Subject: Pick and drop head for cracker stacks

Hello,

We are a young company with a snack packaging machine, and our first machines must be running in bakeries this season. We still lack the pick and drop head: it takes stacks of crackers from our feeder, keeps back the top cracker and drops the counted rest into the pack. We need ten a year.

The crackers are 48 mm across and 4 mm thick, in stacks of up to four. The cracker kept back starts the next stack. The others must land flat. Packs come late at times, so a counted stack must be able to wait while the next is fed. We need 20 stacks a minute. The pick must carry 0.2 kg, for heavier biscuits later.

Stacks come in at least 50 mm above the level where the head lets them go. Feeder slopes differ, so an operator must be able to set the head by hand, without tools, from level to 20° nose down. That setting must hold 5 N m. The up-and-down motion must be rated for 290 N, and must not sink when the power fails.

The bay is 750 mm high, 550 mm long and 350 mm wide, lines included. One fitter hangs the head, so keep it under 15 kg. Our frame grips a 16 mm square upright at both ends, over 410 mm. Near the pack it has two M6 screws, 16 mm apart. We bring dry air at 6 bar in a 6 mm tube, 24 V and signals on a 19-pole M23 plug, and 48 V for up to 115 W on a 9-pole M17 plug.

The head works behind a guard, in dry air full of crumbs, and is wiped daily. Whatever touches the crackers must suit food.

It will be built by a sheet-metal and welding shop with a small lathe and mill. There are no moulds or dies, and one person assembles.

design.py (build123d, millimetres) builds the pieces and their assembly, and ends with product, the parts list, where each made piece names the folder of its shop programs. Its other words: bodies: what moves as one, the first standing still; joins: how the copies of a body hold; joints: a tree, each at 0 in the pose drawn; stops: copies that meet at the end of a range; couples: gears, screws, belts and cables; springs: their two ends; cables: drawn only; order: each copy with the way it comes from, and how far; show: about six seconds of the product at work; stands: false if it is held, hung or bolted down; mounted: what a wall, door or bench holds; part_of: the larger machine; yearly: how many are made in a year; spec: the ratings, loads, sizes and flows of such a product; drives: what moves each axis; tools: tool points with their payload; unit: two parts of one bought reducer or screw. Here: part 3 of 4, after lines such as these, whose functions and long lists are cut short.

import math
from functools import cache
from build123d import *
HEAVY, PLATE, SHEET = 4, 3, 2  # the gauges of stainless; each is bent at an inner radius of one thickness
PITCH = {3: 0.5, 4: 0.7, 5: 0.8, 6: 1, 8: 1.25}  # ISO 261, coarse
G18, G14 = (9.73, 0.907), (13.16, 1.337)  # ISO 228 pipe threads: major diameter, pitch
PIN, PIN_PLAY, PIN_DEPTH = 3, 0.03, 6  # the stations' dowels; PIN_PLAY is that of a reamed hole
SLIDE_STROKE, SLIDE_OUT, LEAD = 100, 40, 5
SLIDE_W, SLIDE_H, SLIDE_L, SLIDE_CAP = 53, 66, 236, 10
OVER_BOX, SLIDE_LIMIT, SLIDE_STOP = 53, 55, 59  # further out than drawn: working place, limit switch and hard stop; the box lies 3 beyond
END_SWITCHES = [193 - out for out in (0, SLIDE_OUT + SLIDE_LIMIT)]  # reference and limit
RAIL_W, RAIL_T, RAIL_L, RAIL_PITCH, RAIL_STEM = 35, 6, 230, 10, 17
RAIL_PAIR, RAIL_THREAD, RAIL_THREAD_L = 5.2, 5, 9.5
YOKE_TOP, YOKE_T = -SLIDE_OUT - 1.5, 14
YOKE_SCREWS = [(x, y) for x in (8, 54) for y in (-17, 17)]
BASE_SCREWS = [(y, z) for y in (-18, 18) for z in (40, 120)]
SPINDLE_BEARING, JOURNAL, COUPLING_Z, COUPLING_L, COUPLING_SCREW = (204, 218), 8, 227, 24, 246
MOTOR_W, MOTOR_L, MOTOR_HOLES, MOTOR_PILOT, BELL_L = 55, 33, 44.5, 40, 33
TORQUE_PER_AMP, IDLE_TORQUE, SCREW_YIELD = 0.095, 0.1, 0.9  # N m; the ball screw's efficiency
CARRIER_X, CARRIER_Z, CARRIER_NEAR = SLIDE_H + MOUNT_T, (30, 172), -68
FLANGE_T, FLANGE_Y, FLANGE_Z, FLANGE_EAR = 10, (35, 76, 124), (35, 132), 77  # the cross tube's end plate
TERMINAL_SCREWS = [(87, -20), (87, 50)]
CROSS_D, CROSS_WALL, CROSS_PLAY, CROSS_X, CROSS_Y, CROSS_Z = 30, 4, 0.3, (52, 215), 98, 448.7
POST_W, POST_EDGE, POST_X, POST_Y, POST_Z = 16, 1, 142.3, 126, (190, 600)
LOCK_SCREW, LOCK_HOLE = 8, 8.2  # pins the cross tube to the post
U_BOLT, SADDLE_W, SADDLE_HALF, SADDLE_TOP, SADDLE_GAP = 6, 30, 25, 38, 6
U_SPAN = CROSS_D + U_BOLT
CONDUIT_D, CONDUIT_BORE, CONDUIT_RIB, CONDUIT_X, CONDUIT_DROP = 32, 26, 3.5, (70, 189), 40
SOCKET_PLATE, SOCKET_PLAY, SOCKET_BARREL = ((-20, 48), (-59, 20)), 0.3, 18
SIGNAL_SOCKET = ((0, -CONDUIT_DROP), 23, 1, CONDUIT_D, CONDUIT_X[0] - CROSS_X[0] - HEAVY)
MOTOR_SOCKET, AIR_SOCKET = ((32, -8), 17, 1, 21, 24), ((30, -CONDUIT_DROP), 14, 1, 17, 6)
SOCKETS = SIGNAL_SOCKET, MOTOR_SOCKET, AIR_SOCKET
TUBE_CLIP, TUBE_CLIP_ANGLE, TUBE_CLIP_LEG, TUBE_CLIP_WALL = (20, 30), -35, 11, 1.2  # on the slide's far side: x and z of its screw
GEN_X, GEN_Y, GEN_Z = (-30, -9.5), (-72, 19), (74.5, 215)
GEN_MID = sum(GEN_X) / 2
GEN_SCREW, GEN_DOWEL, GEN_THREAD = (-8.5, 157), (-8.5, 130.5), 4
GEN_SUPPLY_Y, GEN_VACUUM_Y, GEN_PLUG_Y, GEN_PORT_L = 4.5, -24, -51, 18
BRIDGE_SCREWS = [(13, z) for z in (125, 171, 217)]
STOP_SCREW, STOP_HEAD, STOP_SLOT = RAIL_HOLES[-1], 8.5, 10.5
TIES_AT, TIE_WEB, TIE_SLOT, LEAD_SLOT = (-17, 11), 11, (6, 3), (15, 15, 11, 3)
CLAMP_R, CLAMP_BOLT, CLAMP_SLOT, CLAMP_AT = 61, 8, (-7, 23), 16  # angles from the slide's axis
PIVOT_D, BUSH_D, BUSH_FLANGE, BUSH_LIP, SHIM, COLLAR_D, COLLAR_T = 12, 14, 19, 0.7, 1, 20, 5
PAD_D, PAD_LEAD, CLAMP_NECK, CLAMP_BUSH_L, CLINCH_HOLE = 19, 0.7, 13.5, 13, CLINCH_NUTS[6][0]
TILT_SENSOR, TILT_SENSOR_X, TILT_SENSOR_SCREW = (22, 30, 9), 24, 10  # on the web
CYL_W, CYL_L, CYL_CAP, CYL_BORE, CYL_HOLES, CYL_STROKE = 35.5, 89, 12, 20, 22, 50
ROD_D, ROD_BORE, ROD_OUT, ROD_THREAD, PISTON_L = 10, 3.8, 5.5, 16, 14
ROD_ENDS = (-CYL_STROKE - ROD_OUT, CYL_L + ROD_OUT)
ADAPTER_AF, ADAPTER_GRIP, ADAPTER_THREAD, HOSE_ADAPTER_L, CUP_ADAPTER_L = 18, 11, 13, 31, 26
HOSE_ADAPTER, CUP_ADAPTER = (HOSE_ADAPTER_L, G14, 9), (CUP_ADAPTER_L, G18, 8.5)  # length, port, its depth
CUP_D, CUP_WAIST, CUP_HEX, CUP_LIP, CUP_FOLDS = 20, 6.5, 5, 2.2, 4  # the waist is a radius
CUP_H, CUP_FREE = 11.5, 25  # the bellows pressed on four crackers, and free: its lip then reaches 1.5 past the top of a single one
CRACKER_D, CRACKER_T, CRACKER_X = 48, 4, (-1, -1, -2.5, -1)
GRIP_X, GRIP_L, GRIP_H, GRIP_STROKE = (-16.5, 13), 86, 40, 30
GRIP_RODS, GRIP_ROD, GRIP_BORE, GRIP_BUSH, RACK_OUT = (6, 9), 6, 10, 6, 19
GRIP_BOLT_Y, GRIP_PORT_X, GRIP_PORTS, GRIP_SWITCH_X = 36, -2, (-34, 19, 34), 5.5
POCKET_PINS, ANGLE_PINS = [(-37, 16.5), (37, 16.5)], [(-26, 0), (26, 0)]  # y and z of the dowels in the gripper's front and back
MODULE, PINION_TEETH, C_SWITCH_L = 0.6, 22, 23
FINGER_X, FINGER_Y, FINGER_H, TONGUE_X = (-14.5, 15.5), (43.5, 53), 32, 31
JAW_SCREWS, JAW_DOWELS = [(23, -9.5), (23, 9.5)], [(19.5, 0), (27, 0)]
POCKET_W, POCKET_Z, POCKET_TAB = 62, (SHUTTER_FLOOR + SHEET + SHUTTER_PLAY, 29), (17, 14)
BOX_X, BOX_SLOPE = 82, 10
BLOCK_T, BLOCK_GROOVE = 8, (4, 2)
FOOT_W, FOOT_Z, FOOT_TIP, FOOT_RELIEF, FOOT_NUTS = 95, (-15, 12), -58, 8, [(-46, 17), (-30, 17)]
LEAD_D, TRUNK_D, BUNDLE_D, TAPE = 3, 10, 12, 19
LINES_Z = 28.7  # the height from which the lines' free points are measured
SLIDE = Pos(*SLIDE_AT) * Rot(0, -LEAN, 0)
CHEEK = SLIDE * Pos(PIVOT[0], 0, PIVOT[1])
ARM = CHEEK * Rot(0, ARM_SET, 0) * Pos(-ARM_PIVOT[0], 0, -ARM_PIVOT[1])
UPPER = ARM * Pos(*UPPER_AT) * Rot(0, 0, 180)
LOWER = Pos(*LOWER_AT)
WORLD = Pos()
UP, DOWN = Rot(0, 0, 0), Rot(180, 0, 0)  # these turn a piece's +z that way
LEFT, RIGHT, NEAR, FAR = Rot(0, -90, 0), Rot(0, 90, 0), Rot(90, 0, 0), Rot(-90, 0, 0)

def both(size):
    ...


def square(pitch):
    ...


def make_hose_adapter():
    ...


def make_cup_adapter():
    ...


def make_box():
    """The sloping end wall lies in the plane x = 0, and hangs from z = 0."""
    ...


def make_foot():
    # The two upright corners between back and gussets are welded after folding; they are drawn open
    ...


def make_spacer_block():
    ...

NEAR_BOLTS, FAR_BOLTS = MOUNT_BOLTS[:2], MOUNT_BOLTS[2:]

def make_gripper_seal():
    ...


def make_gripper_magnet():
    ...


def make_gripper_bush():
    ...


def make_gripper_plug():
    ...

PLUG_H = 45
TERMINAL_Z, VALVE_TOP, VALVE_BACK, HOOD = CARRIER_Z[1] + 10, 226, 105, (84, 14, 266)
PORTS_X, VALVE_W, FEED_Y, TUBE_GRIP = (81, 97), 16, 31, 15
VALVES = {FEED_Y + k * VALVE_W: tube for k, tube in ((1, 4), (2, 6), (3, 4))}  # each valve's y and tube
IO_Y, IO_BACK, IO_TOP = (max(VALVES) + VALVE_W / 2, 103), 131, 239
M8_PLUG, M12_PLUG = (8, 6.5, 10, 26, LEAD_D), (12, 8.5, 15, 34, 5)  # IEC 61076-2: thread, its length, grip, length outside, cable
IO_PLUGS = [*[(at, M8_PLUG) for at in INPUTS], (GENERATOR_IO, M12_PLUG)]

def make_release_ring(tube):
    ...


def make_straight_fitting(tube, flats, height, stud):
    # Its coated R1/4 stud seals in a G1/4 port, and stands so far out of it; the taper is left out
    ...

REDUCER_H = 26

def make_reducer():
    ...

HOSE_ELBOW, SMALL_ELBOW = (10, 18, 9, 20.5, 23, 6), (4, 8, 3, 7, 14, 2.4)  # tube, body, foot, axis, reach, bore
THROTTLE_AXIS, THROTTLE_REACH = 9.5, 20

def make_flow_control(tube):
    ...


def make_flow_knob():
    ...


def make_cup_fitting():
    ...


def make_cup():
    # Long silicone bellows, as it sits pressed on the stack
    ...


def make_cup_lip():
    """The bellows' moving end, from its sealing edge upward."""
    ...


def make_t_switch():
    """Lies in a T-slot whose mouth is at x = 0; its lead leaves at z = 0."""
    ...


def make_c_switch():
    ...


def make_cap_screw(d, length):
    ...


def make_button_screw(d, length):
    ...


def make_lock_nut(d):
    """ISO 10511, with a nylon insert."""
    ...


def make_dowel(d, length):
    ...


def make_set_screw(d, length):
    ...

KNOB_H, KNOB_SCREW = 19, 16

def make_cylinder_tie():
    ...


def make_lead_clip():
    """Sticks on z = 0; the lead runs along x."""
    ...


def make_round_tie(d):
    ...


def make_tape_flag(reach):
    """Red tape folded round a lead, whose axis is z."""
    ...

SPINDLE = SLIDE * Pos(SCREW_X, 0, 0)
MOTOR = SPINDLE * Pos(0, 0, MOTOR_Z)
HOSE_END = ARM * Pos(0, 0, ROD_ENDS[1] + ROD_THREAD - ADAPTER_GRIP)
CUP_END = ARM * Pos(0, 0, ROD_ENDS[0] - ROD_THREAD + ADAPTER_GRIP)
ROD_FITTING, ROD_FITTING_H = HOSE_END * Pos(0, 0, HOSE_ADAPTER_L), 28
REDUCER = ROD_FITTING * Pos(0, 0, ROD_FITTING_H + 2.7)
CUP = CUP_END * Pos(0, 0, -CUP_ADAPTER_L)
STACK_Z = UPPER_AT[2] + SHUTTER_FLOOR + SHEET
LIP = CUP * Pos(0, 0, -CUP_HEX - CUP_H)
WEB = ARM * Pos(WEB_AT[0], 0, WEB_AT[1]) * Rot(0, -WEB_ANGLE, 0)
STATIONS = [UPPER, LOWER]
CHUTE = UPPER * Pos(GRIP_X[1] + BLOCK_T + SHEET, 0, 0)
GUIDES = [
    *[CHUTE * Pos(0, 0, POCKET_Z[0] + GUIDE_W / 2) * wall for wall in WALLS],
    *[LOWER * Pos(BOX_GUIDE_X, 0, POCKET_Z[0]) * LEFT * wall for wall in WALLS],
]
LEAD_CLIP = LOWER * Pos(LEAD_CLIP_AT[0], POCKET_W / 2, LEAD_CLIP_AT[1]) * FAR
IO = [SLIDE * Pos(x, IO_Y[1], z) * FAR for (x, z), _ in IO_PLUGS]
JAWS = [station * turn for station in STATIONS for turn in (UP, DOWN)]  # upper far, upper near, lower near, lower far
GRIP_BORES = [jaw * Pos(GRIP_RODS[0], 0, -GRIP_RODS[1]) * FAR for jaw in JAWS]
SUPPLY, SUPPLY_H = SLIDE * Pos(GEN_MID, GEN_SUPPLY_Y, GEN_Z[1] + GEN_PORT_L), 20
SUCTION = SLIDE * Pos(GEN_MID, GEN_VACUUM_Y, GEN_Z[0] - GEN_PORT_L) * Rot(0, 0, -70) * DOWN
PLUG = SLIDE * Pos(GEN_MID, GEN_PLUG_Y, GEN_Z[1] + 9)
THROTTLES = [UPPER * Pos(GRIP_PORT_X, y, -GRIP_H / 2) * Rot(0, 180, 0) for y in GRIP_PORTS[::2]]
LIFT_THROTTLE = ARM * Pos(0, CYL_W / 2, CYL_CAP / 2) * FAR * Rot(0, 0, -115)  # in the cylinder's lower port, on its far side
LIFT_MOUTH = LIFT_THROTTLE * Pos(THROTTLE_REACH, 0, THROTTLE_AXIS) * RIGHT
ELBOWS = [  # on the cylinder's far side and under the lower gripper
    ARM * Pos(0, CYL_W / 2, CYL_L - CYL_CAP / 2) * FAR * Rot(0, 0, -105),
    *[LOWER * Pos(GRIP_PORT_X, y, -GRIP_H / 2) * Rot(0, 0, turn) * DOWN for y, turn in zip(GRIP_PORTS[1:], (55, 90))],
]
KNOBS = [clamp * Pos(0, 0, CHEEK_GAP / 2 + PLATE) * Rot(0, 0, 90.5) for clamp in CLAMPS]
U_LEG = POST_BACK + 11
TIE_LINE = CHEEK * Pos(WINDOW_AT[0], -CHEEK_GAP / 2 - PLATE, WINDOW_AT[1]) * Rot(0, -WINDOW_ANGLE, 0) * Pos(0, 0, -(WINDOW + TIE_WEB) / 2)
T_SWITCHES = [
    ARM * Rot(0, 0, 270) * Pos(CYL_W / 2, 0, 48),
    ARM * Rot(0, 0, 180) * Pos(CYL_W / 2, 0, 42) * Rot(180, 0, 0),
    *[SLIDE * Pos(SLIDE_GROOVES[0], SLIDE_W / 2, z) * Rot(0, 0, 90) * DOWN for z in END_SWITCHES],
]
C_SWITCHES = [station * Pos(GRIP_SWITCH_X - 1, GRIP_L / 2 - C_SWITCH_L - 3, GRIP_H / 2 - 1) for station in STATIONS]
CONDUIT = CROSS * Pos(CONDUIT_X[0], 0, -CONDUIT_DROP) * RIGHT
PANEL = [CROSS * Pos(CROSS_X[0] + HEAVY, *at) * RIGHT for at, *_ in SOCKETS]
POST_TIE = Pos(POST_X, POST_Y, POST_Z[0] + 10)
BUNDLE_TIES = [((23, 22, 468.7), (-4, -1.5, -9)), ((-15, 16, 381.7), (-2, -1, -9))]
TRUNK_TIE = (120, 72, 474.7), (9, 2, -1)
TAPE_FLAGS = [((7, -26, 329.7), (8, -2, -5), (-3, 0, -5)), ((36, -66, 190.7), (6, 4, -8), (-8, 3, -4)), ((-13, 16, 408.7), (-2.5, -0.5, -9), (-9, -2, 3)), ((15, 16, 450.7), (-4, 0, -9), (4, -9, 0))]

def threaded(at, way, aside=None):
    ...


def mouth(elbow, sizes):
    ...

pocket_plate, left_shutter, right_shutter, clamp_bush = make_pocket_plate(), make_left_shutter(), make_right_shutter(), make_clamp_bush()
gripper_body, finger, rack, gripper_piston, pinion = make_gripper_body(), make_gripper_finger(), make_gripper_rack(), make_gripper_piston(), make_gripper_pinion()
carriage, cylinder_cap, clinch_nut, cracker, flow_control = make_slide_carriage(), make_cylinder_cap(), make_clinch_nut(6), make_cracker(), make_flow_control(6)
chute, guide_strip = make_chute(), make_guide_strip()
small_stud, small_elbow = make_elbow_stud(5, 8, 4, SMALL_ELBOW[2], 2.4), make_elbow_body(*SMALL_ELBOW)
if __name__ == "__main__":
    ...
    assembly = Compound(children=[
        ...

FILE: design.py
        *[place * make_t_switch() for place in T_SWITCHES],  # T-slot switch
        ARM * Pos(0, 0, 62) * make_cylinder_tie(),  # Cylinder tie-1
        HOSE_END * Rot(0, 0, 10) * make_hose_adapter(),  # Hose adapter-1
        ROD_FITTING * make_straight_fitting(12, 21, ROD_FITTING_H, 4),  # Rod fitting-1
        ROD_FITTING * Pos(0, 0, ROD_FITTING_H) * make_release_ring(12),  # Rod fitting ring-1
        REDUCER * make_reducer(),  # Reducer-1
        REDUCER * Pos(0, 0, REDUCER_H) * make_release_ring(10),  # Reducer ring-1
        CUP_END * Rot(0, 0, 30) * DOWN * make_cup_adapter(),  # Cup adapter-1
        CUP * make_cup_fitting(),  # Cup fitting-1
        CUP * Pos(0, 0, -CUP_HEX) * make_cup(),  # Cup-1
        LIP * make_cup_lip(),  # Cup lip-1
        *[ARM * Pos(x, 0, STACK_Z + k * CRACKER_T) * cracker for k, x in enumerate(CRACKER_X)],  # Cracker

        *[station * gripper_body for station in STATIONS],  # Gripper body
        *[station * Pos(-GRIP_RODS[0], 0, 0) * pinion for station in STATIONS],  # Gripper pinion
        *[jaw * finger for jaw in JAWS],  # Gripper finger
        *[jaw * rack for jaw in JAWS],  # Gripper rack
        *[jaw * gripper_piston for jaw in JAWS],  # Gripper piston
        *[bore * make_gripper_seal() for bore in GRIP_BORES],  # Gripper seal
        *[bore * make_gripper_magnet() for bore in GRIP_BORES],  # Gripper magnet
        *[bore * Pos(0, 0, -GRIP_L / 2) * make_gripper_bush() for bore in GRIP_BORES],  # Gripper bush
        *[bore * Pos(0, 0, GRIP_L / 2 - GRIP_BUSH) * make_gripper_plug() for bore in GRIP_BORES],  # Gripper plug
        *[jaw * Pos(side * GRIP_RODS[0], 4.5 - FINGER_Y[1], -side * GRIP_RODS[1]) * NEAR * make_cap_screw(4, 10) for jaw in JAWS for side in both(1)],  # Gripper screw
        *[place * make_c_switch() for place in C_SWITCHES],  # C-slot switch
        *[station * Pos(GRIP_PORT_X, y, -GRIP_H / 2) * DOWN * make_set_screw(5, 4) for station, y in zip(STATIONS, GRIP_PORTS[1::-1])],  # Port plug
        *[station * right_shutter for station in STATIONS],  # Right shutter
        *[station * left_shutter for station in STATIONS],  # Left shutter
        *[jaw * Pos(x, -FINGER_Y[1], z) * NEAR * make_button_screw(4, 8) for jaw in JAWS for x, z in JAW_SCREWS],  # Shutter screw
        *[jaw * Pos(x, -FINGER_Y[1], z) * FAR * make_dowel(PIN, 8) for jaw in JAWS for x, z in JAW_DOWELS],  # Shutter dowel
        *[UPPER * Pos(GRIP_X[0] + PIN_DEPTH, y, z) * LEFT * make_dowel(PIN, 8) for y, z in ANGLE_PINS],  # Angle dowel
        *[UPPER * Pos(GRIP_X[1] - PIN_DEPTH, y, z) * RIGHT * make_dowel(PIN, 16) for y, z in POCKET_PINS],  # Chute dowel
        *[LOWER * Pos(GRIP_X[1] - PIN_DEPTH, y, z) * RIGHT * make_dowel(PIN, 8) for y, z in POCKET_PINS],  # Box dowel
        UPPER * Pos(GRIP_X[1], 0, 0) * make_spacer_block(),  # Spacer block-1
        *[station * Pos(GRIP_X[1] + x, 0, 0) * pocket_plate for station, x in zip(STATIONS, (BLOCK_T, 0))],  # Pocket plate
        *[CHUTE * Pos(0, y, 0) * chute for y in both((POCKET_W - SHEET) / 2)],  # Chute
        LOWER * Pos(BOX_X, 0, POCKET_Z[1]) * Rot(0, BOX_SLOPE, 0) * make_box(),  # Box-1
        *[place * guide_strip for place in GUIDES],  # Guide strip
        LEAD_CLIP * make_lead_clip(),  # Lead clip-1
        LOWER * make_foot(),  # Foot-1
        *[LOWER * Pos(x, y, FOOT_Z[0] + SHEET) * clinch_nut for x, y in FOOT_NUTS],  # Foot nut
        *[CHUTE * Pos(0, y, 0) * RIGHT * make_cap_screw(4, 45) for y in both(GRIP_BOLT_Y)],  # Chute bolt
        *[LOWER * Pos(GRIP_X[1] + SHEET, y, 0) * RIGHT * make_cap_screw(4, 65) for y in both(GRIP_BOLT_Y)],  # Box bolt
        *[LOWER * Pos(GRIP_X[0] - SHEET, y, 0) * LEFT * make_lock_nut(4) for y in both(GRIP_BOLT_Y)],  # Station nut
        *[place * flow_control for place in THROTTLES],  # Flow control
        *[place * make_flow_knob() for place in THROTTLES],  # Flow control knob
        *[place * Pos(THROTTLE_REACH, 0, THROTTLE_AXIS) * RIGHT * make_release_ring(6) for place in THROTTLES],  # Flow control ring
        LIFT_THROTTLE * make_flow_control(4),  # Lift throttle-1
        LIFT_THROTTLE * make_flow_knob(),  # Lift throttle knob-1
        LIFT_MOUTH * make_release_ring(4),  # Lift throttle ring-1
        *[place * small_stud for place in ELBOWS],  # Small elbow stud
        *[place * small_elbow for place in ELBOWS],  # Small elbow
        *[mouth(place, SMALL_ELBOW) * make_release_ring(4) for place in ELBOWS],  # Small elbow ring
        *[threaded(*place) * make_round_tie(BUNDLE_D) for place in BUNDLE_TIES],  # Bundle tie
        threaded(*TRUNK_TIE) * make_round_tie(TRUNK_D),  # Trunk tie-1
        threaded(*TAPE_FLAGS[0]) * make_tape_flag(18),  # Wide tape flag-1
        *[threaded(*place) * make_tape_flag(6) for place in TAPE_FLAGS[1:]],  # Tape flag
    ])


def point(place, x=0, y=0, z=0):
    return [round(v, 3) for v in (place * Pos(x, y, z)).position]


def way(place, x=0, y=0, z=0):
    return [round(v, 5) for v in (place * Pos(x, y, z)).position - place.position]


def copies(name, *numbers):
    return [f"{name}-{k}" for k in numbers]


def one(*names):
    return [f"{name}-1" for name in names]


def each(count, *names):
    return [f"{name}-{k + 1}" for name in names for k in range(count)]


def thread(size, start, end, male=False):
    d, pitch = size if isinstance(size, tuple) else (size, PITCH[size])
    return {"male": male, "d": d, "pitch": pitch, "from": list(start), "to": list(end)}


def made(folder, material="stainless steel 304", finish="stainless steel", threads=None):
    return {"folder": folder, "material": material, "finish": finish} | ({"threads": threads} if threads else {})


def bought(name, material, finish, grams, threads=None, **more):
    return {"bought": name, "material": material, "finish": finish, "grams": grams, **more} | ({"threads": threads} if threads else {})


def standard(name, finish="stainless steel"):
    return {"bought": name, "finish": finish}


def hard_clinch_nut(d):
    return standard(f"CLINCH M{d}") | {"material": "hardened stainless steel A286"}


def unit(name, parts):
    return {piece: bought(name, *facts) for piece, facts in parts.items()}


def adapter_threads(length, port, depth):
    return [thread(8, (0, 0, 0), (0, 0, ADAPTER_THREAD)), thread(port, (0, 0, length), (0, 0, length - depth))]


ANODISED, CAST = "#c4c4c0 paint", "#a2a39f paint"  # anodised and bare metal of bought units, given by their colours
DYED_BLUE = "#0f6fd0 anodised"
BLUE, BLACK, GREY = "#0f6fd0 plastic", "black plastic", "#8b8d8c plastic"
G14_STUD, M5_STUD = [thread(G14, (0, 0, 0), (0, 0, -7), True)], [thread(5, (0, 0, 0), (0, 0, -4), True)]

SLIDE_PARTS = unit(f"ball screw mini slide EGSL-BS-55-100-5P with axial kit, stroke {SLIDE_STROKE}, lead {LEAD}, 300 N", {
    "Slide profile": ("aluminium", ANODISED, 1150, [
        *[thread(4, (x, SLIDE_W / 2, z), (x, SLIDE_W / 2 - 9, z)) for x, z in (*BRIDGE_SCREWS, TUBE_CLIP)],
        *[thread(5, (SLIDE_H, y, z), (SLIDE_H - 12, y, z)) for y, z in BASE_SCREWS]]),
    "Slide cap": ("aluminium", ANODISED, 70),
    "Slide bush": ("bronze", "bronze", 8),
    "Slide wiper": ("polyurethane", "black rubber", 1),
    "Slide carriage": ("bearing steel", "bright steel", 80),
    "Slide rail": ("bearing steel", "#77776c paint", 600, [thread(RAIL_THREAD, (2 - RAIL_T / 2, *STOP_SCREW), (RAIL_THREAD_L - RAIL_T / 2, *STOP_SCREW))]),
    "Slide yoke": ("aluminium", CAST, 125, [thread(5, (x, y, -YOKE_T), (x, y, -2)) for x, y in YOKE_SCREWS]),
    "Thrust tube": ("stainless steel", "chrome", 275),
    "Ball nut": ("bearing steel", "bright steel", 120),
    "Ball screw": ("bearing steel", "bright steel", 165),
    "Screw bearing inner ring": ("bearing steel", "bright steel", 8),
    "Screw bearing outer ring": ("bearing steel", "bright steel", 17),
    "Screw lock nut": ("steel", "blackened steel", 3),
    "Coupling": ("aluminium", "aluminium", 27, [thread(4, (0, 12.5, COUPLING_SCREW - COUPLING_Z), (0, 4, COUPLING_SCREW - COUPLING_Z))]),
    "Coupling housing": ("aluminium", ANODISED, 175, [thread(4, (x, y, BELL_L), (x, y, BELL_L - 12)) for x, y in square(MOTOR_HOLES)]),
})
MOTOR_PARTS = unit("flat servo motor, flange 55, stator 50 x 14, with encoder and spring-applied brake 0.32 N m, 48 V 110 W, 0.36 N m at 3.8 A, 3000 rpm", {
    "Motor housing": ("aluminium", "#b9b7b0 paint", 110),
    "Motor lid": ("aluminium", "#b9b7b0 paint", 10),
    "Motor shield": ("aluminium", "aluminium", 9),
    "Motor stator": ("electrical steel", "copper", 112),
    "Motor rotor": ("steel", "bright steel", 78),
    "Brake body": ("steel", "zinc steel", 75),
    "Brake armature": ("steel", "zinc steel", 12),
    "Brake disc": ("steel", "blackened steel", 7),
    "Encoder board": ("FR4", "green plastic", 6),
    "Motor bearing inner ring": ("bearing steel", "bright steel", 4),
    "Motor bearing outer ring": ("bearing steel", "bright steel", 8),
})
GENERATOR_PARTS = unit("vacuum generator OVEM-10-H with two valves, filter and switch, 24 V, G1/4, 93 % vacuum", {
    "Generator body": ("PA6-GF30", GREY, 185, [thread(G14, (GEN_MID, GEN_SUPPLY_Y, GEN_Z[1] + GEN_PORT_L), (GEN_MID, GEN_SUPPLY_Y, GEN_Z[1] + GEN_PORT_L - 10))]),
    "Generator cover": ("PA6-GF30", "#232427 plastic", 28, [thread((12, 1), (GEN_MID, GEN_PLUG_Y, GEN_Z[1] + 16), (GEN_MID, GEN_PLUG_Y, GEN_Z[1] + 9), True)]),
    "Generator board": ("FR4", "green plastic", 5),
    "Generator filter housing": ("PA6-GF30", "#a6a6a0 plastic", 70, [thread(G14, (GEN_MID, GEN_VACUUM_Y, GEN_Z[0] - GEN_PORT_L), (GEN_MID, GEN_VACUUM_Y, GEN_Z[0] - GEN_PORT_L + 10))]),
    "Generator window": ("PC", "clear", 3),
    "Generator catch": ("acetal", BLUE, 1),
    "Generator filter": ("stainless steel", "#d8d2bc plastic", 2),
    "Generator nozzle": ("aluminium", "aluminium", 12),
    "Generator silencer": ("PA6-GF30", GREY, 4),
    "Generator button": ("TPE", BLUE, 0.1),
    "Generator throttle": ("steel", "blackened steel", 4),
    "Generator valve": ("steel", "blackened steel", 10),
})
CYLINDER_PARTS = unit("compact air cylinder ADN-20-50 with hollow through rod, M8 ends, 141 N at 6 bar", {
    "Cylinder barrel": ("aluminium", ANODISED, 140),
    "Cylinder cap": ("aluminium", CAST, 30, [
        *[thread(d, (x, y, z0), (x, y, z1)) for x, y in square(CYL_HOLES) for d, z0, z1 in ((5, 0, 10), (4, CYL_CAP, 10))],
        thread(5, (0, CYL_W / 2, CYL_CAP / 2), (0, CYL_W / 2 - 5, CYL_CAP / 2))]),
    "Cap seal": ("rubber NBR", "black rubber", 0.1),
    "Rod seal": ("polyurethane", BLUE, 0.4),
    "Rod bush": ("bronze", "bronze", 2.5),
    "Tie rod": ("steel", "zinc steel", 7, [thread(4, (0, 0, z0), (0, 0, z1), True) for z0, z1 in ((10, 20), (CYL_L - 10, CYL_L - 20))]),
    "Hollow rod": ("stainless steel", "chrome", 88, [thread(8, (0, 0, z), (0, 0, z + side * ROD_THREAD), True) for z, side in zip(ROD_ENDS, both(1))]),
    "Piston": ("aluminium", "aluminium", 6),
    "Piston seal": ("polyurethane", BLUE, 0.5),
    "Piston magnet": ("ferrite", "dark grey plastic", 2),
    "Piston bumper": ("polyurethane", BLUE, 0.1),
})
GRIPPER_PARTS = unit("long-stroke air gripper DHPL-10-60, two pistons with rack and pinion, 38 N at 6 bar", {
    "Gripper body": ("aluminium", ANODISED, 210, [thread(5, (GRIP_PORT_X, y, -GRIP_H / 2), (GRIP_PORT_X, y, 4.8 - GRIP_H / 2)) for y in GRIP_PORTS]),
    "Gripper pinion": ("steel", "bright steel", 6),
    "Gripper finger": ("aluminium", ANODISED, 29, [thread(4, (x, SHEET - FINGER_Y[1], z), (x, -FINGER_Y[0], z)) for x, z in JAW_SCREWS]),
    "Gripper rack": ("stainless steel", "bright steel", 24, [thread(4, (-GRIP_RODS[0], -FINGER_Y[0], GRIP_RODS[1]), (-GRIP_RODS[0], 7 - FINGER_Y[0], GRIP_RODS[1]))]),
    "Gripper piston": ("stainless steel", "bright steel", 15, [thread(4, (GRIP_RODS[0], -FINGER_Y[0], -GRIP_RODS[1]), (GRIP_RODS[0], 7 - FINGER_Y[0], -GRIP_RODS[1]))]),
    "Gripper seal": ("rubber NBR", "black rubber", 0.1),
    "Gripper magnet": ("ferrite", "dark grey plastic", 0.6),
    "Gripper bush": ("bronze", "bronze", 2.5),
    "Gripper plug": ("aluminium", "#6d6d68 paint", 1.3),
    "Gripper screw": ("stainless steel", "stainless steel", 2, [thread(4, (0, 0, 0), (0, 0, -10), True)]),
})
TERMINAL_PARTS = unit("valve terminal 24 V: three 5/2 solenoid valves with exhaust throttles, one regulator, seven M8 inputs, M12 socket with two outputs 0.5 A and one input", {
    "Terminal base": ("aluminium", CAST, 105, [thread(4, (x, y, CARRIER_Z[1]), (x, y, TERMINAL_Z - 1)) for x, y in TERMINAL_SCREWS]),
    "Terminal valves": ("PA6-GF30", "#c9c9c6 plastic", 350, [thread((d, 1), (x, IO_Y[1], z), (x, IO_Y[1] - reach - 1, z)) for (x, z), (d, reach, *_) in IO_PLUGS]),
    "Large terminal ring": ("acetal", BLUE, 0.3),
    "Middle terminal ring": ("acetal", BLUE, 0.2),
    "Small terminal ring": ("acetal", BLUE, 0.1),
})


def barrel(socket):
    return [thread(socket[1:3], (0, 0, 0), (0, 0, -SOCKET_BARREL), True)]


def panel_nut(socket, grams):
    return bought(f"lock nut M{socket[1]} x {socket[2]}", "brass", "nickel", grams, [thread(socket[1:3], (0, 0, 0), (0, 0, 4))])


def lead_plug(name, sizes, grams):
    return bought(name, "TPU", BLACK, grams, [thread((sizes[0], 1), (0, 0, 0), (0, 0, -sizes[1]), True)])


PIECES = {
    "Cheek": made("cheek"),
    "Head plate": made("head_plate"),
    "Back plate": made("back_plate"),
    "Pivot bush": made("pivot_bush", "phosphor bronze", "bronze"),
    "Pivot collar": made("pivot_collar", "stainless steel 303"),
    "Clamp bush": made("clamp_bush", "phosphor bronze", "bronze", [thread(CLAMP_BOLT, (0, 0, SHIM), (0, 0, SHIM - CLAMP_BUSH_L))]),
    "Arm side": made("arm_side"),
    "Shelf": made("shelf"),
    "Web": made("web", threads=[thread(4, (TILT_SENSOR_X, y, PLATE / 2), (TILT_SENSOR_X, y, -PLATE / 2)) for y in both(TILT_SENSOR_SCREW)]),
    "Hanger rib": made("hanger_rib"),
    "Gripper angle": made("gripper_angle"),
    "Hose adapter": made("hose_adapter", "aluminium 6061-T6", DYED_BLUE, adapter_threads(*HOSE_ADAPTER)),
    "Cup adapter": made("cup_adapter", "aluminium 6061-T6", DYED_BLUE, adapter_threads(*CUP_ADAPTER)),
    "Pocket plate": made("pocket_plate"),
    "Chute": made("chute"),
    "Box": made("box"),
    "Guide strip": made("guide_strip"),
    "Left shutter": made("left_shutter"),
    "Right shutter": made("right_shutter"),
    "Foot": made("foot"),
    "Spacer block": made("spacer_block", "aluminium 6061-T6", "aluminium"),
    "Generator bridge": made("generator_bridge", threads=[thread(GEN_THREAD, (GEN_X[1], *GEN_SCREW), (GEN_X[1] + HEAVY, *GEN_SCREW))]),
    "Mount plate": made("mount_plate", "mild steel S235", "#343330 paint"),
    "Carrier": made("carrier"),
    "Post saddle": made("post_saddle", "aluminium 6061-T6", "aluminium"),
    "Tube flange": made("tube_flange", threads=[thread(8, (0, y, z), (FLANGE_T, y, z)) for y, z in FAR_BOLTS]),
    "Socket plate": made("socket_plate"),
    "Post": made("post", "mild steel S235", "#38393a paint", [thread(LOCK_SCREW, (0, POST_W / 2, CROSS_Z), (0, -POST_W / 2, CROSS_Z))]),
    "Cross tube": made("cross_tube", finish="polished stainless steel"),
    **SLIDE_PARTS, **MOTOR_PARTS, **GENERATOR_PARTS, **CYLINDER_PARTS, **GRIPPER_PARTS, **TERMINAL_PARTS,
    **unit("angled cable socket M12 A, 5 pins, 24 V 4 A", {"Generator plug": ("TPU", "#47484a plastic", 9), "Generator plug nut": ("brass", "nickel", 4, [thread((12, 1), (0, 0, 0), (0, 0, 7))])}),
    **unit("push-in fitting R1/4, coated thread, 8 mm tube", {"Supply fitting": ("brass", "nickel", 22, G14_STUD), "Supply fitting ring": ("acetal", BLUE, 0.3)}),
    **unit("push-in fitting R1/4, coated thread, 12 mm tube", {"Rod fitting": ("brass", "nickel", 40, G14_STUD), "Rod fitting ring": ("acetal", BLUE, 0.6)}),
    **unit("push-in reducer, 12 mm stem, 10 mm tube", {"Reducer": ("PBT", BLACK, 7), "Reducer ring": ("acetal", BLUE, 0.4)}),
    **unit("push-in elbow R1/4, coated thread, 10 mm tube", {"Hose elbow stud": ("brass", "nickel", 20, G14_STUD), "Hose elbow": ("PBT", BLACK, 9), "Hose elbow ring": ("acetal", BLUE, 0.4)}),
    **unit("mini push-in elbow M5 with sealing ring, 4 mm tube", {"Small elbow stud": ("brass", "nickel", 2, M5_STUD), "Small elbow": ("PBT", BLACK, 1), "Small elbow ring": ("acetal", BLUE, 0.1)}),
    **unit("one-way flow control M5 with sealing ring, 6 mm tube", {"Flow control": ("brass", "nickel", 15, M5_STUD), "Flow control knob": ("aluminium", "#123a7a paint", 0.5), "Flow control ring": ("acetal", BLUE, 0.2)}),
    **unit("one-way flow control for supply air, M5 with sealing ring, 4 mm tube", {
        "Lift throttle": ("brass", "nickel", 13, M5_STUD), "Lift throttle knob": ("aluminium", "#123a7a paint", 0.5), "Lift throttle ring": ("acetal", BLUE, 0.1)}),
    **unit("long bellows suction cup 20 mm, 4.5 folds, 25 high, stroke 15, food-grade silicone, G1/8 male, 11 N", {
        "Cup fitting": ("brass", "nickel", 12, [thread(G18, (0, 0, 0), (0, 0, 7), True)]), "Cup": ("silicone", "#d9a46c rubber", 1.2), "Cup lip": ("silicone", "#d9a46c rubber", 0.2)}),
    "Tilt sensor": bought("inclination sensor, one axis, 60 degrees each way, 0.1 degree, 24 V, 0 to 10 V out, with 3-core cable", "PBT", BLACK, 12),
    "T-slot switch": bought("magnetic cylinder switch for T-slot, 24 V PNP, with clamp screw and 3-core cable", "PA6", BLACK, 3),
    "C-slot switch": bought("magnetic cylinder switch for C-slot, 24 V PNP, with clamp screw and 3-core cable", "PA6", BLACK, 2),
    **unit("wing screw M8 x 16, span 40, A2", {"Wing knob": ("PA6-GF30", BLACK, 8), "Wing screw": ("stainless steel", "stainless steel", 13, [thread(8, (0, 0, 0), (0, 0, -KNOB_SCREW), True)])}),
    "U-bolt": bought(f"U-bolt pipe clamp M6 for 30 mm tube, legs {U_LEG:g}, A2", "stainless steel", "chrome", 35, [thread(U_BOLT, (0, U_LEG, z), (0, U_LEG - 18, z), True) for z in both(U_SPAN / 2)]),
    "Conduit": bought("corrugated conduit M32", "PA6", BLACK, 25),
    "Conduit plug": bought("panel connector M23, 19 poles, keyed, 24 V 8 A, with adapter for M32 conduit", "PA6-GF30", BLACK, 35, barrel(SIGNAL_SOCKET)),
    "Motor socket": bought("servo panel connector M17, 9 poles, keyed: three phases and earth 14 A, brake, encoder", "zinc", "nickel", 40, barrel(MOTOR_SOCKET)),
    **unit("push-in bulkhead union M14 x 1, 6 mm tube, 10 bar", {"Air bulkhead": ("brass", "nickel", 28, barrel(AIR_SOCKET)), "Air bulkhead ring": ("acetal", BLUE, 0.2)}),
    "Conduit plug nut": panel_nut(SIGNAL_SOCKET, 7),
    "Motor socket nut": panel_nut(MOTOR_SOCKET, 5),
    "Air bulkhead nut": panel_nut(AIR_SOCKET, 4),
    "Switch plug": lead_plug("cable plug M8, 3 pins, 24 V", M8_PLUG, 4),
    "Terminal plug": lead_plug("cable plug M12 A, 5 pins, 24 V 4 A", M12_PLUG, 11),
    "Tube clip": bought("P-clip 6 mm, nylon, M4", "PA66", BLACK, 0.6),
    "Lead clip": bought("self-adhesive cable clip, 3 mm", "PA66", GREY, 0.4),
    "Post tie": bought("cable tie 3.6 x 140, nylon", "PA66", BLACK, 0.4, flexible=True),
    "Bundle tie": bought("cable tie 3.6 x 140, nylon, round a bundle", "PA66", BLACK, 0.2, flexible=True),
    "Trunk tie": bought("cable tie 3.6 x 100, nylon, round a cable", "PA66", BLACK, 0.2, flexible=True),
    "Wide tape flag": bought("marking tape 19 x 45", "PVC", "#b3222a plastic", 0.1, flexible=True),
    "Tape flag": bought("marking tape 19 x 20", "PVC", "#b3222a plastic", 0.1, flexible=True),
    "Conduit tie": bought("cable tie 4.8 x 250, nylon", "PA66", BLACK, 1.3, flexible=True),
    "Cylinder tie": bought("cable tie 4.8 x 200, nylon", "PA66", BLACK, 1.1, flexible=True),
    "Window tie": bought("cable tie 3.6 x 140, nylon", "PA66", BLACK, 0.4, flexible=True),
    "Cracker": bought("round cracker 48 mm", "biscuit", "#d9a46c paint", 3, prop=True),
    "U-bolt washer": standard("ISO7089 M6"),
    "U-bolt nut": standard("ISO7040 M6"),
    "Lock screw": standard("ISO4762 M8x25"),
    "Terminal screw": standard("ISO4762 M4x10"),
    "Mount bolt": standard("ISO4017 M8x16"),
    "Flange bolt": standard("ISO4017 M8x20"),
    "Mount nut": standard("ISO4032 M8"),
    "Base screw": standard("ISO4762 M5x16"),
    "Base dowel": standard("ISO2338 5x10"),
    "Coupling screw": standard("ISO4026 M4x8"),
    "Motor screw": standard("ISO4762 M4x35"),
    "Bridge screw": standard("ISO7380 M4x12"),
    "Stop screw": standard("ISO4762 M5x8"),
    "Tube clip screw": standard("ISO7380 M4x10"),
    "Flange dowel": standard("ISO2338 5x16"),
    "Tilt sensor screw": standard("ISO7380 M4x12"),
    "Generator dowel": standard("ISO2338 5x10"),
    "Generator screw": standard("ISO4762 M4x25"),
    "Yoke screw": standard("ISO4762 M5x12"),
    "Yoke dowel": standard("ISO2338 5x10"),
    "Pivot nut": hard_clinch_nut(6),
    "Pivot screw": standard("ISO7380 M6x20"),
    "Cylinder screw": standard("ISO4762 M5x12"),
    "Port plug": standard("ISO4026 M5x4"),
    "Shutter screw": standard("ISO7380 M4x8"),
    "Shutter dowel": standard("ISO2338 3x8"),
    "Angle dowel": standard("ISO2338 3x8"),
    "Chute dowel": standard("ISO2338 3x16"),
    "Box dowel": standard("ISO2338 3x8"),
    "Angle nut": hard_clinch_nut(4),
    "Foot nut": hard_clinch_nut(6),
    "Chute bolt": standard("ISO4762 M4x45"),
    "Box bolt": bought("socket cap screw M4 x 65, threaded to the head", "steel", "blackened steel", 6, [thread(4, (0, 0, 0), (0, 0, -65), True)]),
    "Station nut": standard("ISO10511 M4", "blackened steel"),
}


def finger_parts(k):
    return [f"Gripper {part}-{k}" for part in ("finger", "rack", "piston", "seal", "magnet")] + copies("Gripper screw", 2 * k - 1, 2 * k)


def jaw(k, shutter_copy):
    return [*finger_parts(k), shutter_copy, *copies("Shutter screw", 2 * k - 1, 2 * k), *copies("Shutter dowel", 2 * k - 1, 2 * k)]


def gripper_case(n):
    return [f"Gripper body-{n}", *copies("Gripper bush", 2 * n - 1, 2 * n), *copies("Gripper plug", 2 * n - 1, 2 * n)]


def small_elbow_parts(k):
    return [f"Small elbow{part}-{k}" for part in (" stud", "", " ring")]


def flow_control_parts(k):
    return [f"Flow control{part}-{k}" for part in ("", " knob", " ring")]


SLIDE_CASE = [*one("Slide profile", "Slide cap", "Slide bush", "Slide wiper", "Coupling housing", "Screw bearing outer ring"), *each(2, "Slide carriage")]
SLIDE_SCREW = one("Ball screw", "Screw lock nut", "Coupling", "Screw bearing inner ring")
SLIDE_RAM = one("Slide rail", "Slide yoke", "Thrust tube", "Ball nut")
MOTOR_CASE = [*one("Motor housing", "Motor lid", "Motor shield", "Motor stator", "Encoder board", "Brake body", "Brake armature"), *each(2, "Motor bearing outer ring")]
MOTOR_ROTOR = [*one("Motor rotor", "Brake disc"), *each(2, "Motor bearing inner ring")]
TERMINAL = [*one("Terminal base", "Terminal valves", "Large terminal ring"), *each(3, "Middle terminal ring"), *each(4, "Small terminal ring")]
CYLINDER_CASE = ["Cylinder barrel-1", *each(2, "Cylinder cap", "Cap seal", "Rod seal", "Rod bush"), *each(4, "Tie rod")]
CYLINDER_RAM = [*one("Hollow rod", "Piston", "Piston seal", "Piston magnet"), *each(2, "Piston bumper")]
LIFT_THROTTLE_PARTS = one("Lift throttle", "Lift throttle knob", "Lift throttle ring")

BODIES = {
    "frame": ["Post-1"],
    "screw": [*SLIDE_SCREW, *MOTOR_ROTOR, "Coupling screw-1"],
    "head": [*SLIDE_RAM, *one("Head plate", "Back plate", "Stop screw"), *each(2, "Cheek", "Yoke dowel", "Pivot bush", "Window tie"), *each(4, "Yoke screw")],
    "arm": [  # the bundle's ties and flags hang free on the lines and count with the arm
        *one("Shelf", "Web", "Gripper angle", "Cylinder tie", "Spacer block", "Pocket plate", "C-slot switch", "Port plug", "Wide tape flag", "Tilt sensor"),
        *each(2, "Arm side", "Hanger rib", "Pivot nut", "Pivot collar", "Pivot screw", "Clamp bush", "T-slot switch", "Chute bolt", "Bundle tie"),
        *each(2, "Chute", "Guide strip", "Angle nut", "Angle dowel", "Chute dowel", "Tilt sensor screw"), *each(3, "Tape flag"),
        *each(4, "Cylinder screw"), *CYLINDER_CASE, *gripper_case(1), *LIFT_THROTTLE_PARTS, *small_elbow_parts(1), *flow_control_parts(1), *flow_control_parts(2)],
    "near knob": ["Wing screw-1", "Wing knob-1"],
    "far knob": ["Wing screw-2", "Wing knob-2"],
    "cup": [*CYLINDER_RAM, *one("Hose adapter", "Rod fitting", "Rod fitting ring", "Reducer", "Reducer ring", "Cup adapter", "Cup fitting", "Cup")],
    "lip": ["Cup lip-1"],
    "upper far jaw": jaw(1, "Right shutter-1"),
    "upper near jaw": jaw(2, "Left shutter-1"),
    "upper pinion": ["Gripper pinion-1"],
    "lower near jaw": jaw(3, "Right shutter-2"),
    "lower far jaw": jaw(4, "Left shutter-2"),
    "lower pinion": ["Gripper pinion-2"],
    "stack": each(3, "Cracker"),
    "top cracker": ["Cracker-4"],
}

FITTINGS = {"Supply fitting": 1, "Rod fitting": 1, "Reducer": 1, "Hose elbow": 1, "Small elbow": 3, "Flow control": 2, "Lift throttle": 1}
# Screws and plain nuts take medium threadlocker, except the wing screws; the adapters' threads and the port plugs take food-grade thread sealant
JOINS = [
    # TIG: plug welds in the tabs' slots, and fillets along the inner corners
    *[["Cross tube-1", plate, "weld"] for plate in one("Tube flange", "Socket plate")],
    *[[plate, side, "weld"] for plate in one("Head plate", "Back plate") for side in each(2, "Cheek")],
    *[[plate, side, "weld"] for plate in one("Shelf", "Web") for side in each(2, "Arm side")],
    *[[plate, rib, "weld"] for plate in one("Web", "Gripper angle") for rib in each(2, "Hanger rib")],
    *[[wall, "Pocket plate-1", "weld"] for wall in each(2, "Chute")], ["Box-1", "Pocket plate-2", "weld"],
    *[[strip, wall, "weld"] for strip, wall in zip(each(4, "Guide strip"), [*each(2, "Chute"), "Box-1", "Box-1"])],  # sealed all round and ground smooth
    *[[f"Pivot bush-{k}", f"Cheek-{k}", "press"] for k in (1, 2)],
    *[[f"Clamp bush-{k}", f"Arm side-{k}", "press"] for k in (1, 2)],
    # Clinch nuts: the sheet flows into the undercut of their shanks, which is left out
    *[[f"Pivot nut-{k}", f"Arm side-{k}", "press"] for k in (1, 2)],
    *[[nut, "Foot-1", "press"] for nut in each(2, "Foot nut")],
    *[[nut, "Gripper angle-1", "press"] for nut in each(2, "Angle nut")],
    # m6 dowels in the units' H7 holes, a light fit that retaining compound secures
    *[[pin, "Slide profile-1", "press"] for pin in each(2, "Base dowel")],
    *[[pin, "Slide yoke-1", "press"] for pin in each(2, "Yoke dowel")],
    *[[f"Shutter dowel-{k}", f"Gripper finger-{(k + 1) // 2}", "press"] for k in range(1, 9)],
    *[[pin, "Gripper body-1", "press"] for pin in each(2, "Angle dowel", "Chute dowel")],
    *[[pin, "Gripper body-2", "press"] for pin in each(2, "Box dowel")],
    # Their seats are reamed under size
    ["Generator dowel-1", "Generator bridge-1", "press"],
    *[[pin, "Tube flange-1", "press"] for pin in each(2, "Flange dowel")],
    ["Lead clip-1", "Box-1", "glue"],
    ["Cross tube-1", "U-bolt-1", "clamp"],
    *[[adapter, "Hollow rod-1", "glue"] for adapter in one("Hose adapter", "Cup adapter")],  # anaerobic sealant in the threads, which seals and locks them
    ["Reducer-1", "Rod fitting-1", "press"],  # pushed in by hand; the fitting's claw ring holds the stem and its lip seals it
    ["Conduit plug-1", "Conduit-1", "press"],  # pushed in by hand; it latches in the corrugation
    # Inside bought units, as their makers join them
    ["Piston-1", "Hollow rod-1", "press"],
    *[[f"Rod bush-{k}", f"Cylinder cap-{k}", "press"] for k in (1, 2)],
    *[[f"Gripper {part}-{k}", f"Gripper body-{(k + 1) // 2}", "press"] for part in ("bush", "plug") for k in (1, 2, 3, 4)],
    *[[f"Flow control knob-{k}", f"Flow control-{k}", "press"] for k in (1, 2)], ["Lift throttle knob-1", "Lift throttle-1", "press"],
    *[[f"{name} ring-{k + 1}", f"{name}-{k + 1}", "snap"] for name, count in FITTINGS.items() for k in range(count)],
    *[[f"{name}-{k + 1}", f"{name} stud-{k + 1}", "snap"] for name in ("Hose elbow", "Small elbow") for k in range(FITTINGS[name])],
    *[[release, "Air bulkhead-1", "snap"] for release in each(2, "Air bulkhead ring")],
    # Each switch is set along its slot and clamped by its own screw
    *[[switch, slot, "clamp"] for switch, slot in zip(each(4, "T-slot switch"), one("Cylinder barrel", "Cylinder barrel", "Slide profile", "Slide profile"))],
    *[[f"C-slot switch-{k}", f"Gripper body-{k}", "clamp"] for k in (1, 2)],
    # Cable ties, drawn tight
    *[["Conduit tie-1", held, "tie"] for held in one("Cross tube", "Conduit")],
    ["Post tie-1", "Post-1", "tie"],
    *[[loop, "Cheek-1", "tie"] for loop in each(2, "Window tie")],
    ["Cylinder tie-1", "Cylinder barrel-1", "tie"],
    *[[f"Cracker-{k + 1}", f"Cracker-{k}", "rests"] for k in (1, 2)],
]

TILT_RANGE = [angle - CLAMP_AT for angle in CLAMP_SLOT]
BELLOWS_STROKE = CUP_FREE - CUP_H
PINION_TURN = 360 / (math.pi * MODULE * PINION_TEETH)  # degrees a millimetre
IN_BOX, IN_PACK = 59.8, 229  # how far the stack falls: onto the lower shutters, and on into the pack under them
WAY_DOWN = {"slide": OVER_BOX, "upper shutters": GRIP_STROKE, "lower shutters": GRIP_STROKE}


def gripper_joints(name, on, station):
    return [
        {"name": f"{name} shutters", "type": "slide", "on": on, "moves": f"{name} near jaw", "at": point(station, -GRIP_RODS[0]), "axis": [0, -1, 0], "range": [0, GRIP_STROKE]},
        {"name": f"{name} pinion", "type": "hinge", "on": on, "moves": f"{name} pinion", "at": point(station, -GRIP_RODS[0]), "axis": way(station, 1)},
        {"name": f"{name} far shutter", "type": "slide", "on": on, "moves": f"{name} far jaw", "at": point(station, -GRIP_RODS[0]), "axis": [0, 1, 0], "range": [0, GRIP_STROKE]},
    ]


def gripper_couples(name, n, near, far):
    return [
        {"follows": f"{name} pinion", "drive": f"{name} shutters", "ratio": PINION_TURN, "between": [f"Gripper pinion-{n}", f"Gripper rack-{near}"], "unit": True},
        {"follows": f"{name} far shutter", "drive": f"{name} pinion", "ratio": 1 / PINION_TURN, "between": [f"Gripper rack-{far}", f"Gripper pinion-{n}"], "unit": True},
    ]


JOINTS = [
    # The box lies 102 mm down the slide's way, so the stop screw ends the travel at 99 of the slide's 100 mm
    {"name": "slide", "type": "slide", "on": "frame", "moves": "head", "at": point(SPINDLE), "axis": way(SLIDE, z=-1), "range": [-SLIDE_OUT, SLIDE_STOP]},
    {"name": "screw", "type": "hinge", "on": "frame", "moves": "screw", "at": point(SPINDLE, z=SPINDLE_BEARING[0]), "axis": way(SLIDE, z=1)},
    {"name": "tilt", "type": "hinge", "on": "head", "moves": "arm", "at": point(CHEEK), "axis": [0, 1, 0], "range": TILT_RANGE, "after": {"near knob": 90, "far knob": 90, "slide": -SLIDE_OUT}, "holds_by": ["Wing knob-1", "Cheek-1"]},
    *[{"name": name, "type": "screw", "on": "arm", "moves": name, "at": point(knob), "axis": way(knob, z=1), "pitch": PITCH[CLAMP_BOLT], "range": [0, 11 * 360], "comes_out": True}
      for name, knob in zip(("near knob", "far knob"), KNOBS)],
    {"name": "cup", "type": "slide", "on": "arm", "moves": "cup", "at": point(ARM), "axis": way(ARM, z=1), "range": [0, CYL_STROKE]},
    # No axis: the stack or the vacuum presses the bellows, which springs out when the vacuum is broken
    {"name": "bellows", "type": "slide", "on": "cup", "moves": "lip", "at": point(LIP), "axis": way(ARM, z=-1), "range": [0, BELLOWS_STROKE], "holds_by": "load"},
    *gripper_joints("upper", "arm", UPPER),
    *gripper_joints("lower", "frame", LOWER),
    # No axes, but the free fall of the crackers: three lie on the shutters, and vacuum holds the top one on the cup
    {"name": "drop", "type": "slide", "on": "arm", "moves": "stack", "at": point(ARM, z=STACK_Z), "axis": way(ARM, z=-1), "range": [0, IN_PACK], "after": WAY_DOWN, "loose": True},
    {"name": "release", "type": "slide", "on": "lip", "moves": "top cracker", "at": point(ARM, z=STACK_Z), "axis": way(ARM, z=-1), "range": [0, IN_PACK - BELLOWS_STROKE],
     "after": WAY_DOWN | {"drop": IN_PACK}, "loose": True},
]


def put(what, place=WORLD, side=(0, 0, 1), travel=40):
    return {"put": [what] if isinstance(what, str) else what, "from": way(place, *side), "travel": travel}


def wind(what):
    return {"put": what, "in_place": "tied"}


X, Y, Z, MINUS_X, MINUS_Y, MINUS_Z = (1, 0, 0), (0, 1, 0), (0, 0, 1), (-1, 0, 0), (0, -1, 0), (0, 0, -1)


def gripper_steps(n, station):
    """A gripper with its switch and its spare port's plug."""
    whole = [*gripper_case(n), f"Gripper pinion-{n}", *finger_parts(2 * n - 1), *finger_parts(2 * n)]
    return [put(whole), put(f"C-slot switch-{n}", station, Y, 60), put(f"Port plug-{n}", station, MINUS_Z, 10)]


def shutter_steps(n, station):
    steps = []
    for k, name, side in ((2 * n - 1, "Right", MINUS_Y), (2 * n, "Left", Y)):
        steps += [put(copies("Shutter dowel", 2 * k - 1, 2 * k), station, side, 12), put(f"{name} shutter-{n}", station, side, 60), put(copies("Shutter screw", 2 * k - 1, 2 * k), station, side, 15)]
    return steps


ORDER = [
    {"group": "cross tube", "steps": [
        put("Tube flange-1"), put("Cross tube-1", side=MINUS_X, travel=20), put("Socket plate-1", side=MINUS_X, travel=10), put(each(2, "Flange dowel"), SLIDE, MINUS_X, 12),
        put("Conduit plug-1", side=X, travel=25), put("Motor socket-1", side=X, travel=25), put(["Air bulkhead-1", *each(2, "Air bulkhead ring")], side=X, travel=30),
        put(one("Conduit plug nut", "Motor socket nut", "Air bulkhead nut"), side=MINUS_X, travel=25), put("Conduit-1", side=X, travel=12)]},
    put("Post-1"), put("Post saddle-1", side=MINUS_Y), put("@cross tube", side=MINUS_Y), put("Lock screw-1", side=Y, travel=30), put("U-bolt-1", side=MINUS_Y, travel=80),
    put(each(2, "U-bolt washer"), side=Y, travel=15), put(each(2, "U-bolt nut"), side=Y, travel=15),
    {"group": "carrier", "steps": [
        put("Carrier-1"), put(TERMINAL, SLIDE), put(each(2, "Terminal screw"), SLIDE, MINUS_Z, 15), put([*each(7, "Switch plug"), "Terminal plug-1"], side=Y, travel=12)]},
    {"group": "slide", "steps": [
        put([*SLIDE_CASE, *SLIDE_SCREW, *SLIDE_RAM]), put([*MOTOR_CASE, *MOTOR_ROTOR], SLIDE), put(each(4, "Motor screw"), SLIDE), put("Coupling screw-1", side=Y, travel=30),
        *[{"put": [switch], "path": [way(SLIDE, z=-z - 5), [0, 20, 0]]} for switch, z in zip(copies("T-slot switch", 3, 4), END_SWITCHES)],
        put(each(2, "Yoke dowel"), SLIDE, MINUS_Z, 15), put(each(2, "Base dowel"), SLIDE, X, 15), put("Mount plate-1", SLIDE, X), put(each(4, "Base screw"), SLIDE, X, 20),
        {"group": "bridge", "steps": [put("Generator bridge-1"), put("Generator dowel-1", SLIDE, MINUS_X, 15)]},
        put("Stop screw-1", SLIDE, MINUS_X, 12), put("@bridge", SLIDE, MINUS_X), put(each(3, "Bridge screw"), side=Y, travel=15),
        put("Tube clip-1", side=Y, travel=10), put("Tube clip screw-1", side=Y, travel=15),
        {"group": "generator", "steps": [
            put([f"{name}-1" for name in GENERATOR_PARTS] + ["Generator valve-2"]), put(one("Supply fitting", "Supply fitting ring"), SLIDE, travel=15),
            put(one("Hose elbow stud", "Hose elbow", "Hose elbow ring"), SLIDE, MINUS_Z, 15), put(one("Generator plug", "Generator plug nut"), SLIDE, travel=15)]},
        put("@generator", SLIDE, MINUS_X), put("Generator screw-1", SLIDE, MINUS_X, 30),
        put("@carrier", SLIDE, X, 100), put(each(2, "Mount bolt"), SLIDE, MINUS_X, 22), put(each(2, "Mount nut"), SLIDE, X, 12)]},
    put("@slide", SLIDE, MINUS_X), put(each(2, "Flange bolt"), SLIDE, MINUS_X, 25),
    wind(["Conduit tie-1"]),
    {"group": "bracket", "steps": [
        put("Cheek-2"), put(one("Head plate", "Back plate"), side=MINUS_Y, travel=10), put("Cheek-1", side=MINUS_Y, travel=10),
        put("Pivot bush-1", side=MINUS_Y, travel=10), put("Pivot bush-2", side=Y, travel=10)]},
    put("@bracket", SLIDE, MINUS_Z), put(each(4, "Yoke screw"), SLIDE, MINUS_Z, 20),
    {"group": "arm", "steps": [
        # The clinch nuts go in while their pieces are still free; the welding jig holds the sides by the pivot nuts
        {"group": "near side", "steps": [put("Arm side-1"), put("Pivot nut-1", side=Y, travel=6)]},
        {"group": "far side", "steps": [put("Arm side-2"), put("Pivot nut-2", side=MINUS_Y, travel=6)]},
        {"group": "angle", "steps": [put("Gripper angle-1"), put(each(2, "Angle nut"), UPPER, MINUS_X, 6)]},
        put("Web-1"), put(each(2, "Hanger rib"), WEB, MINUS_Z, 10), put("@angle", ARM, MINUS_Z, 10),
        put("@near side", side=MINUS_Y, travel=10), put("@far side", side=Y, travel=10), put("Shelf-1", ARM),
        put("Clamp bush-1", side=MINUS_Y, travel=15), put("Clamp bush-2", side=Y, travel=15), put("Tilt sensor-1", WEB), put(each(2, "Tilt sensor screw"), WEB, travel=15),
        {"group": "cylinder", "steps": [
            put([*CYLINDER_CASE, *CYLINDER_RAM]), put(each(2, "T-slot switch"), ARM, travel=90), put(LIFT_THROTTLE_PARTS, side=Y, travel=10), put(small_elbow_parts(1), side=Y, travel=10)]},
        put("@cylinder", ARM, travel=90), put(each(4, "Cylinder screw"), ARM, MINUS_Z, 15),
        put("Hose adapter-1", ARM, travel=15), put(one("Rod fitting", "Rod fitting ring"), ARM, travel=12), put(one("Reducer", "Reducer ring"), ARM, travel=25),
        put("Cup adapter-1", ARM, MINUS_Z, 15), put(one("Cup fitting", "Cup", "Cup lip"), ARM, MINUS_Z, 12),
        {"group": "upper station", "steps": [
            *gripper_steps(1, UPPER), put(flow_control_parts(1), ARM, MINUS_Z, 10), put(flow_control_parts(2), ARM, MINUS_Z, 10),
            put(each(2, "Angle dowel"), UPPER, MINUS_X, 10), put(each(2, "Chute dowel"), UPPER, X, 10), put("Spacer block-1", UPPER, X, 15),
            {"group": "chute", "steps": [
                *[{"group": f"wall {k}", "steps": [put(f"Chute-{k}"), put(f"Guide strip-{k}", GUIDES[k - 1], travel=10)]} for k in (1, 2)],
                put("Pocket plate-1"), put("@wall 1", UPPER, X, 10), put("@wall 2", UPPER, X, 10)]},
            put("@chute", UPPER, X, 10)]},
        {"put": ["@upper station"], "path": [way(UPPER, 4), way(ARM, z=-70)]}, put(each(2, "Chute bolt"), UPPER, X, 50), *shutter_steps(1, UPPER)]},
    put("@arm", ARM, MINUS_X, 130),
    put("Pivot collar-1", side=MINUS_Y, travel=10), put("Pivot collar-2", side=Y, travel=10), put("Pivot screw-1", side=MINUS_Y, travel=25), put("Pivot screw-2", side=Y, travel=25),
    put(BODIES["near knob"], side=MINUS_Y, travel=20), put(BODIES["far knob"], side=Y, travel=20),
    {"group": "lower station", "steps": [
        *gripper_steps(2, LOWER), put(small_elbow_parts(2), side=MINUS_Z, travel=10), put(small_elbow_parts(3), side=MINUS_Z, travel=10),
        {"group": "foot", "steps": [put("Foot-1"), put(each(2, "Foot nut"), travel=10)]},
        {"group": "box", "steps": [put("Box-1"), put(copies("Guide strip", 3, 4), travel=50), put("Pocket plate-2", side=MINUS_X, travel=10), put("Lead clip-1", side=Y, travel=10)]},
        # The box goes on its dowels, and the foot is slid over the two long bolts
        put(each(2, "Box dowel"), side=X, travel=10), put("@box", side=X), put(each(2, "Box bolt"), side=X, travel=70),
        put("@foot", side=MINUS_X), put(each(2, "Station nut"), side=MINUS_X, travel=35), *shutter_steps(2, LOWER)]},
    put("@lower station", side=MINUS_X, travel=150),
    wind([*each(2, "Window tie", "Bundle tie"), *each(3, "Tape flag"), *one("Trunk tie", "Post tie", "Cylinder tie", "Wide tape flag")]),
    *[put(cracker, ARM, MINUS_X, 60) for cracker in each(4, "Cracker")],
]


def cable(d, finish, *stops):
    """A stop is a body and a point; it runs on smoothly between its neighbours unless it has a direction too."""
    through = []
    for k, (body, at, *heading) in enumerate(stops):
        if not heading:
            back, ahead = Vector(at) - Vector(stops[k - 1][1]), Vector(stops[k + 1][1]) - Vector(at)
            heading = [back / back.length**2 + ahead / ahead.length**2]
        through.append([body, list(at), [round(v, 3) for v in Vector(heading[0]).normalized()]])
    return {"d": d, "finish": finish, "through": through}


def leave(body, port, depth, clear=4):
    """From the bottom of a port, whose mouth looks along its z, to a little way outside."""
    return [(body, point(port, z=z), way(port, z=1)) for z in (-depth, clear)]


def enter(body, port, depth, clear=4):
    return [(body, point(port, z=z), way(port, z=-1)) for z in (clear, -depth)]


def on(body, *points):
    """Free points of a line, their z measured from LINES_Z."""
    return [(body, (x, y, z + LINES_Z)) for x, y, z in points]


def beside(stops, x, y):
    return [(body, (at[0] + x, at[1] + y, at[2]), *heading) for body, at, *heading in stops]


def flagged(k):
    """Straight through a tape flag."""
    flag = threaded(*TAPE_FLAGS[k])
    return [("arm", point(flag, z=z), way(flag, z=1)) for z in both(TAPE / 2)]


def valve(k, port):
    return leave("frame", SLIDE * Pos(PORTS_X[port], list(VALVES)[k], VALVE_TOP), TUBE_GRIP, 8)


def plugged(k):
    """From a plug on the terminal: the seven inputs, then the generator's socket."""
    return leave("frame", IO[k] * Pos(0, 0, IO_PLUGS[k][1][3]), 6, 2)


def to_panel(k, depth):
    return enter("frame", PANEL[k] * Pos(0, 0, SOCKETS[k][4]), depth)


def held(place, half):
    """Straight through a clip or a tie, along its x."""
    return [("frame", point(place, x), way(place, 1)) for x in both(half)]


def down_the_post(aside, out):
    """The lower station's lines: a drip loop behind the slide, the tie on the post, and down behind the stations."""
    return [*beside(DRIP_LOOP, 0, aside), *held(POST_TIE * Pos(POST_W / 2 + out, aside, 0) * RIGHT, 6), *beside(on("frame", (147, 126, 131), (128, 123, 87), (113, 120, 51)), 0, aside)]


def thrust(amps):
    """The slide's force in N at this motor current."""
    return round((amps * TORQUE_PER_AMP - IDLE_TORQUE) * SCREW_YIELD * 2 * math.pi * 1000 / LEAD)


TUBE, LEAD_GREY = "#0f6fd0 plastic", "#8f9092 plastic"
FEEDS = [SLIDE * Pos(x, FEED_Y, VALVE_TOP) for x in PORTS_X]
THROTTLE_MOUTHS = [place * Pos(THROTTLE_REACH, 0, THROTTLE_AXIS) * RIGHT for place in THROTTLES]

T_LEADS = [place * Pos(-2.4, 0, 0) * DOWN for place in T_SWITCHES]
C_LEADS = [place * Pos(0, C_SWITCH_L, 0) * FAR for place in C_SWITCHES]
BUNDLE = [*on("frame", (160, 80, 622), (92, 48, 594)), *on("head", (80, 48, 556)), *[("arm", *place) for place in BUNDLE_TIES]]
ON_CHEEK = [("head", point(TIE_LINE, x, -3.1, z)) for x, z in zip(TIES_AT[::-1], (2, -2.4))]
DRIP_LOOP = on("frame", (254, 74, 500), (247, 72, 400), (257, 75, 327), (275, 77, 290), (264, 88, 243), (222, 110, 226), (172, 124, 229))

# Supply, all from the machine's cabinet to the socket plate:
#   air, 6 bar, 60 l/min, dry and free of oil: bulkhead union, 6 mm tube to the terminal, and on from there by 8 mm tube to the generator
#   24 V DC, fused 2 A in the cabinet (0.7 A is drawn): M23 connector, multi-pin cable through the conduit to the terminal; of its
#     19 poles 3 are supply and earth, 5 outputs and 8 inputs
#   48 V DC servo drive in the cabinet, its input capped at 115 W: M17 connector, one cable to motor, encoder and brake (24 V 0.3 A, the drive's brake output)
# Outputs of the terminal: 1, valve of the cup cylinder (two 4 mm tubes); 2, valve of the upper gripper (two 6 mm tubes with flow
#   controls); 3, valve of the lower gripper (two 4 mm tubes down the post); 4, vacuum on, and 5, blow-off: 24 V 0.5 A each, on pins 2
#   and 5 of the M12 socket, to the generator's two switching inputs (pins 1 and 3 supply it)
# Inputs: 1, cup up; 2, cup down; 3, upper shutters open; 4, the arm's tilt (0 to 10 V); 5, lower shutters open; 6, the slide's reference switch; 7, its limit
#   switch, which goes on to the drive's limit input; 8, vacuum reached, on pin 4 of the M12 socket
# A switch's or sensor's three cores (24 V, 0 V, signal) lie in one sheath and are drawn as one cable
# The controller reads the tilt at the top of each stroke. With the nose down, it lifts the working place and the drive's software
#   limit by 2.2 mm a degree, which keeps 9 mm between shutters and box at every setting; if the tilt has crept, it doesn't start
# The first valve's regulator lets the cup down with 1.5 bar, 16 N after friction, so a stack that is too high only stalls it; the
#   valve's exhaust throttle sets the speed downward, and the lift throttle, which meters the supply, the speed upward
# The limit switch starts the drive's quick stop, with LIFT_AMPS and no ramp, which ends short of the hard stop
CABLES = [
    cable(10, TUBE, *leave("frame", mouth(SUCTION, HOSE_ELBOW), 14), *on("frame", (142, -86, 368), (157, -100, 440), (128, -97, 502)), *on("head", (73, -80, 524), (24, -45, 504)),
          *on("cup", (1, -9, 452)), *enter("cup", REDUCER * Pos(0, 0, REDUCER_H), 15)),
    cable(8, TUBE, *leave("frame", FEEDS[0], TUBE_GRIP, 8), *on("frame", (176, 39, 572), (146, 50, 584), (97, 29, 598)), *enter("frame", SUPPLY * Pos(0, 0, SUPPLY_H), 16)),
    cable(6, TUBE, *leave("frame", FEEDS[1], TUBE_GRIP, 8), *on("frame", (200, 27, 588), (214, 14, 616), (244, 18, 638), (262, 56, 662), (262, 104, 655), (268, 150, 560), (246, 156, 430), (190, 144, 383), (138, 139, 380)),
          *to_panel(2, TUBE_GRIP - 1)),
    cable(8, LEAD_GREY, *leave("frame", MOTOR * Pos(12, MOTOR_W / 2 + 8, 16) * FAR, 6), *on("frame", (152, 92, 586), (166, 146, 550), (184, 164, 480), (170, 158, 426), (134, 152, 412)), *to_panel(1, 10)),
    cable(TRUNK_D, LEAD_GREY, *leave("frame", SLIDE * Pos(*HOOD), 12), *on("frame", (176, 30, 628), (151, 57, 646), (113, 60, 633), (72, 44, 568), (42, 42, 506), (40, 54, 466), (83, 69, 453)),
          ("frame", *TRUNK_TIE), *on("frame", (160, 89, 456), (225, 94, 462), (252, 96, 418)), *enter("frame", CONDUIT * Pos(0, 0, CONDUIT_X[1] - CONDUIT_X[0]), 0, 12), *to_panel(0, 10)),
    cable(5, LEAD_GREY, *plugged(7), *on("frame", (222, 158, 574), (196, 132, 606), (128, 84, 598), (103, 40, 611), (80, -10, 598), (80, -16, 586)), *enter("frame", PLUG * Pos(0, 12, PLUG_H) * FAR, 6, 1)),
    cable(LEAD_D, LEAD_GREY, *plugged(5), *on("frame", (180, 143, 503), (166, 118, 506), (156, 66, 528), (143, 36, 524)), *enter("frame", T_LEADS[2], 0, 2)),
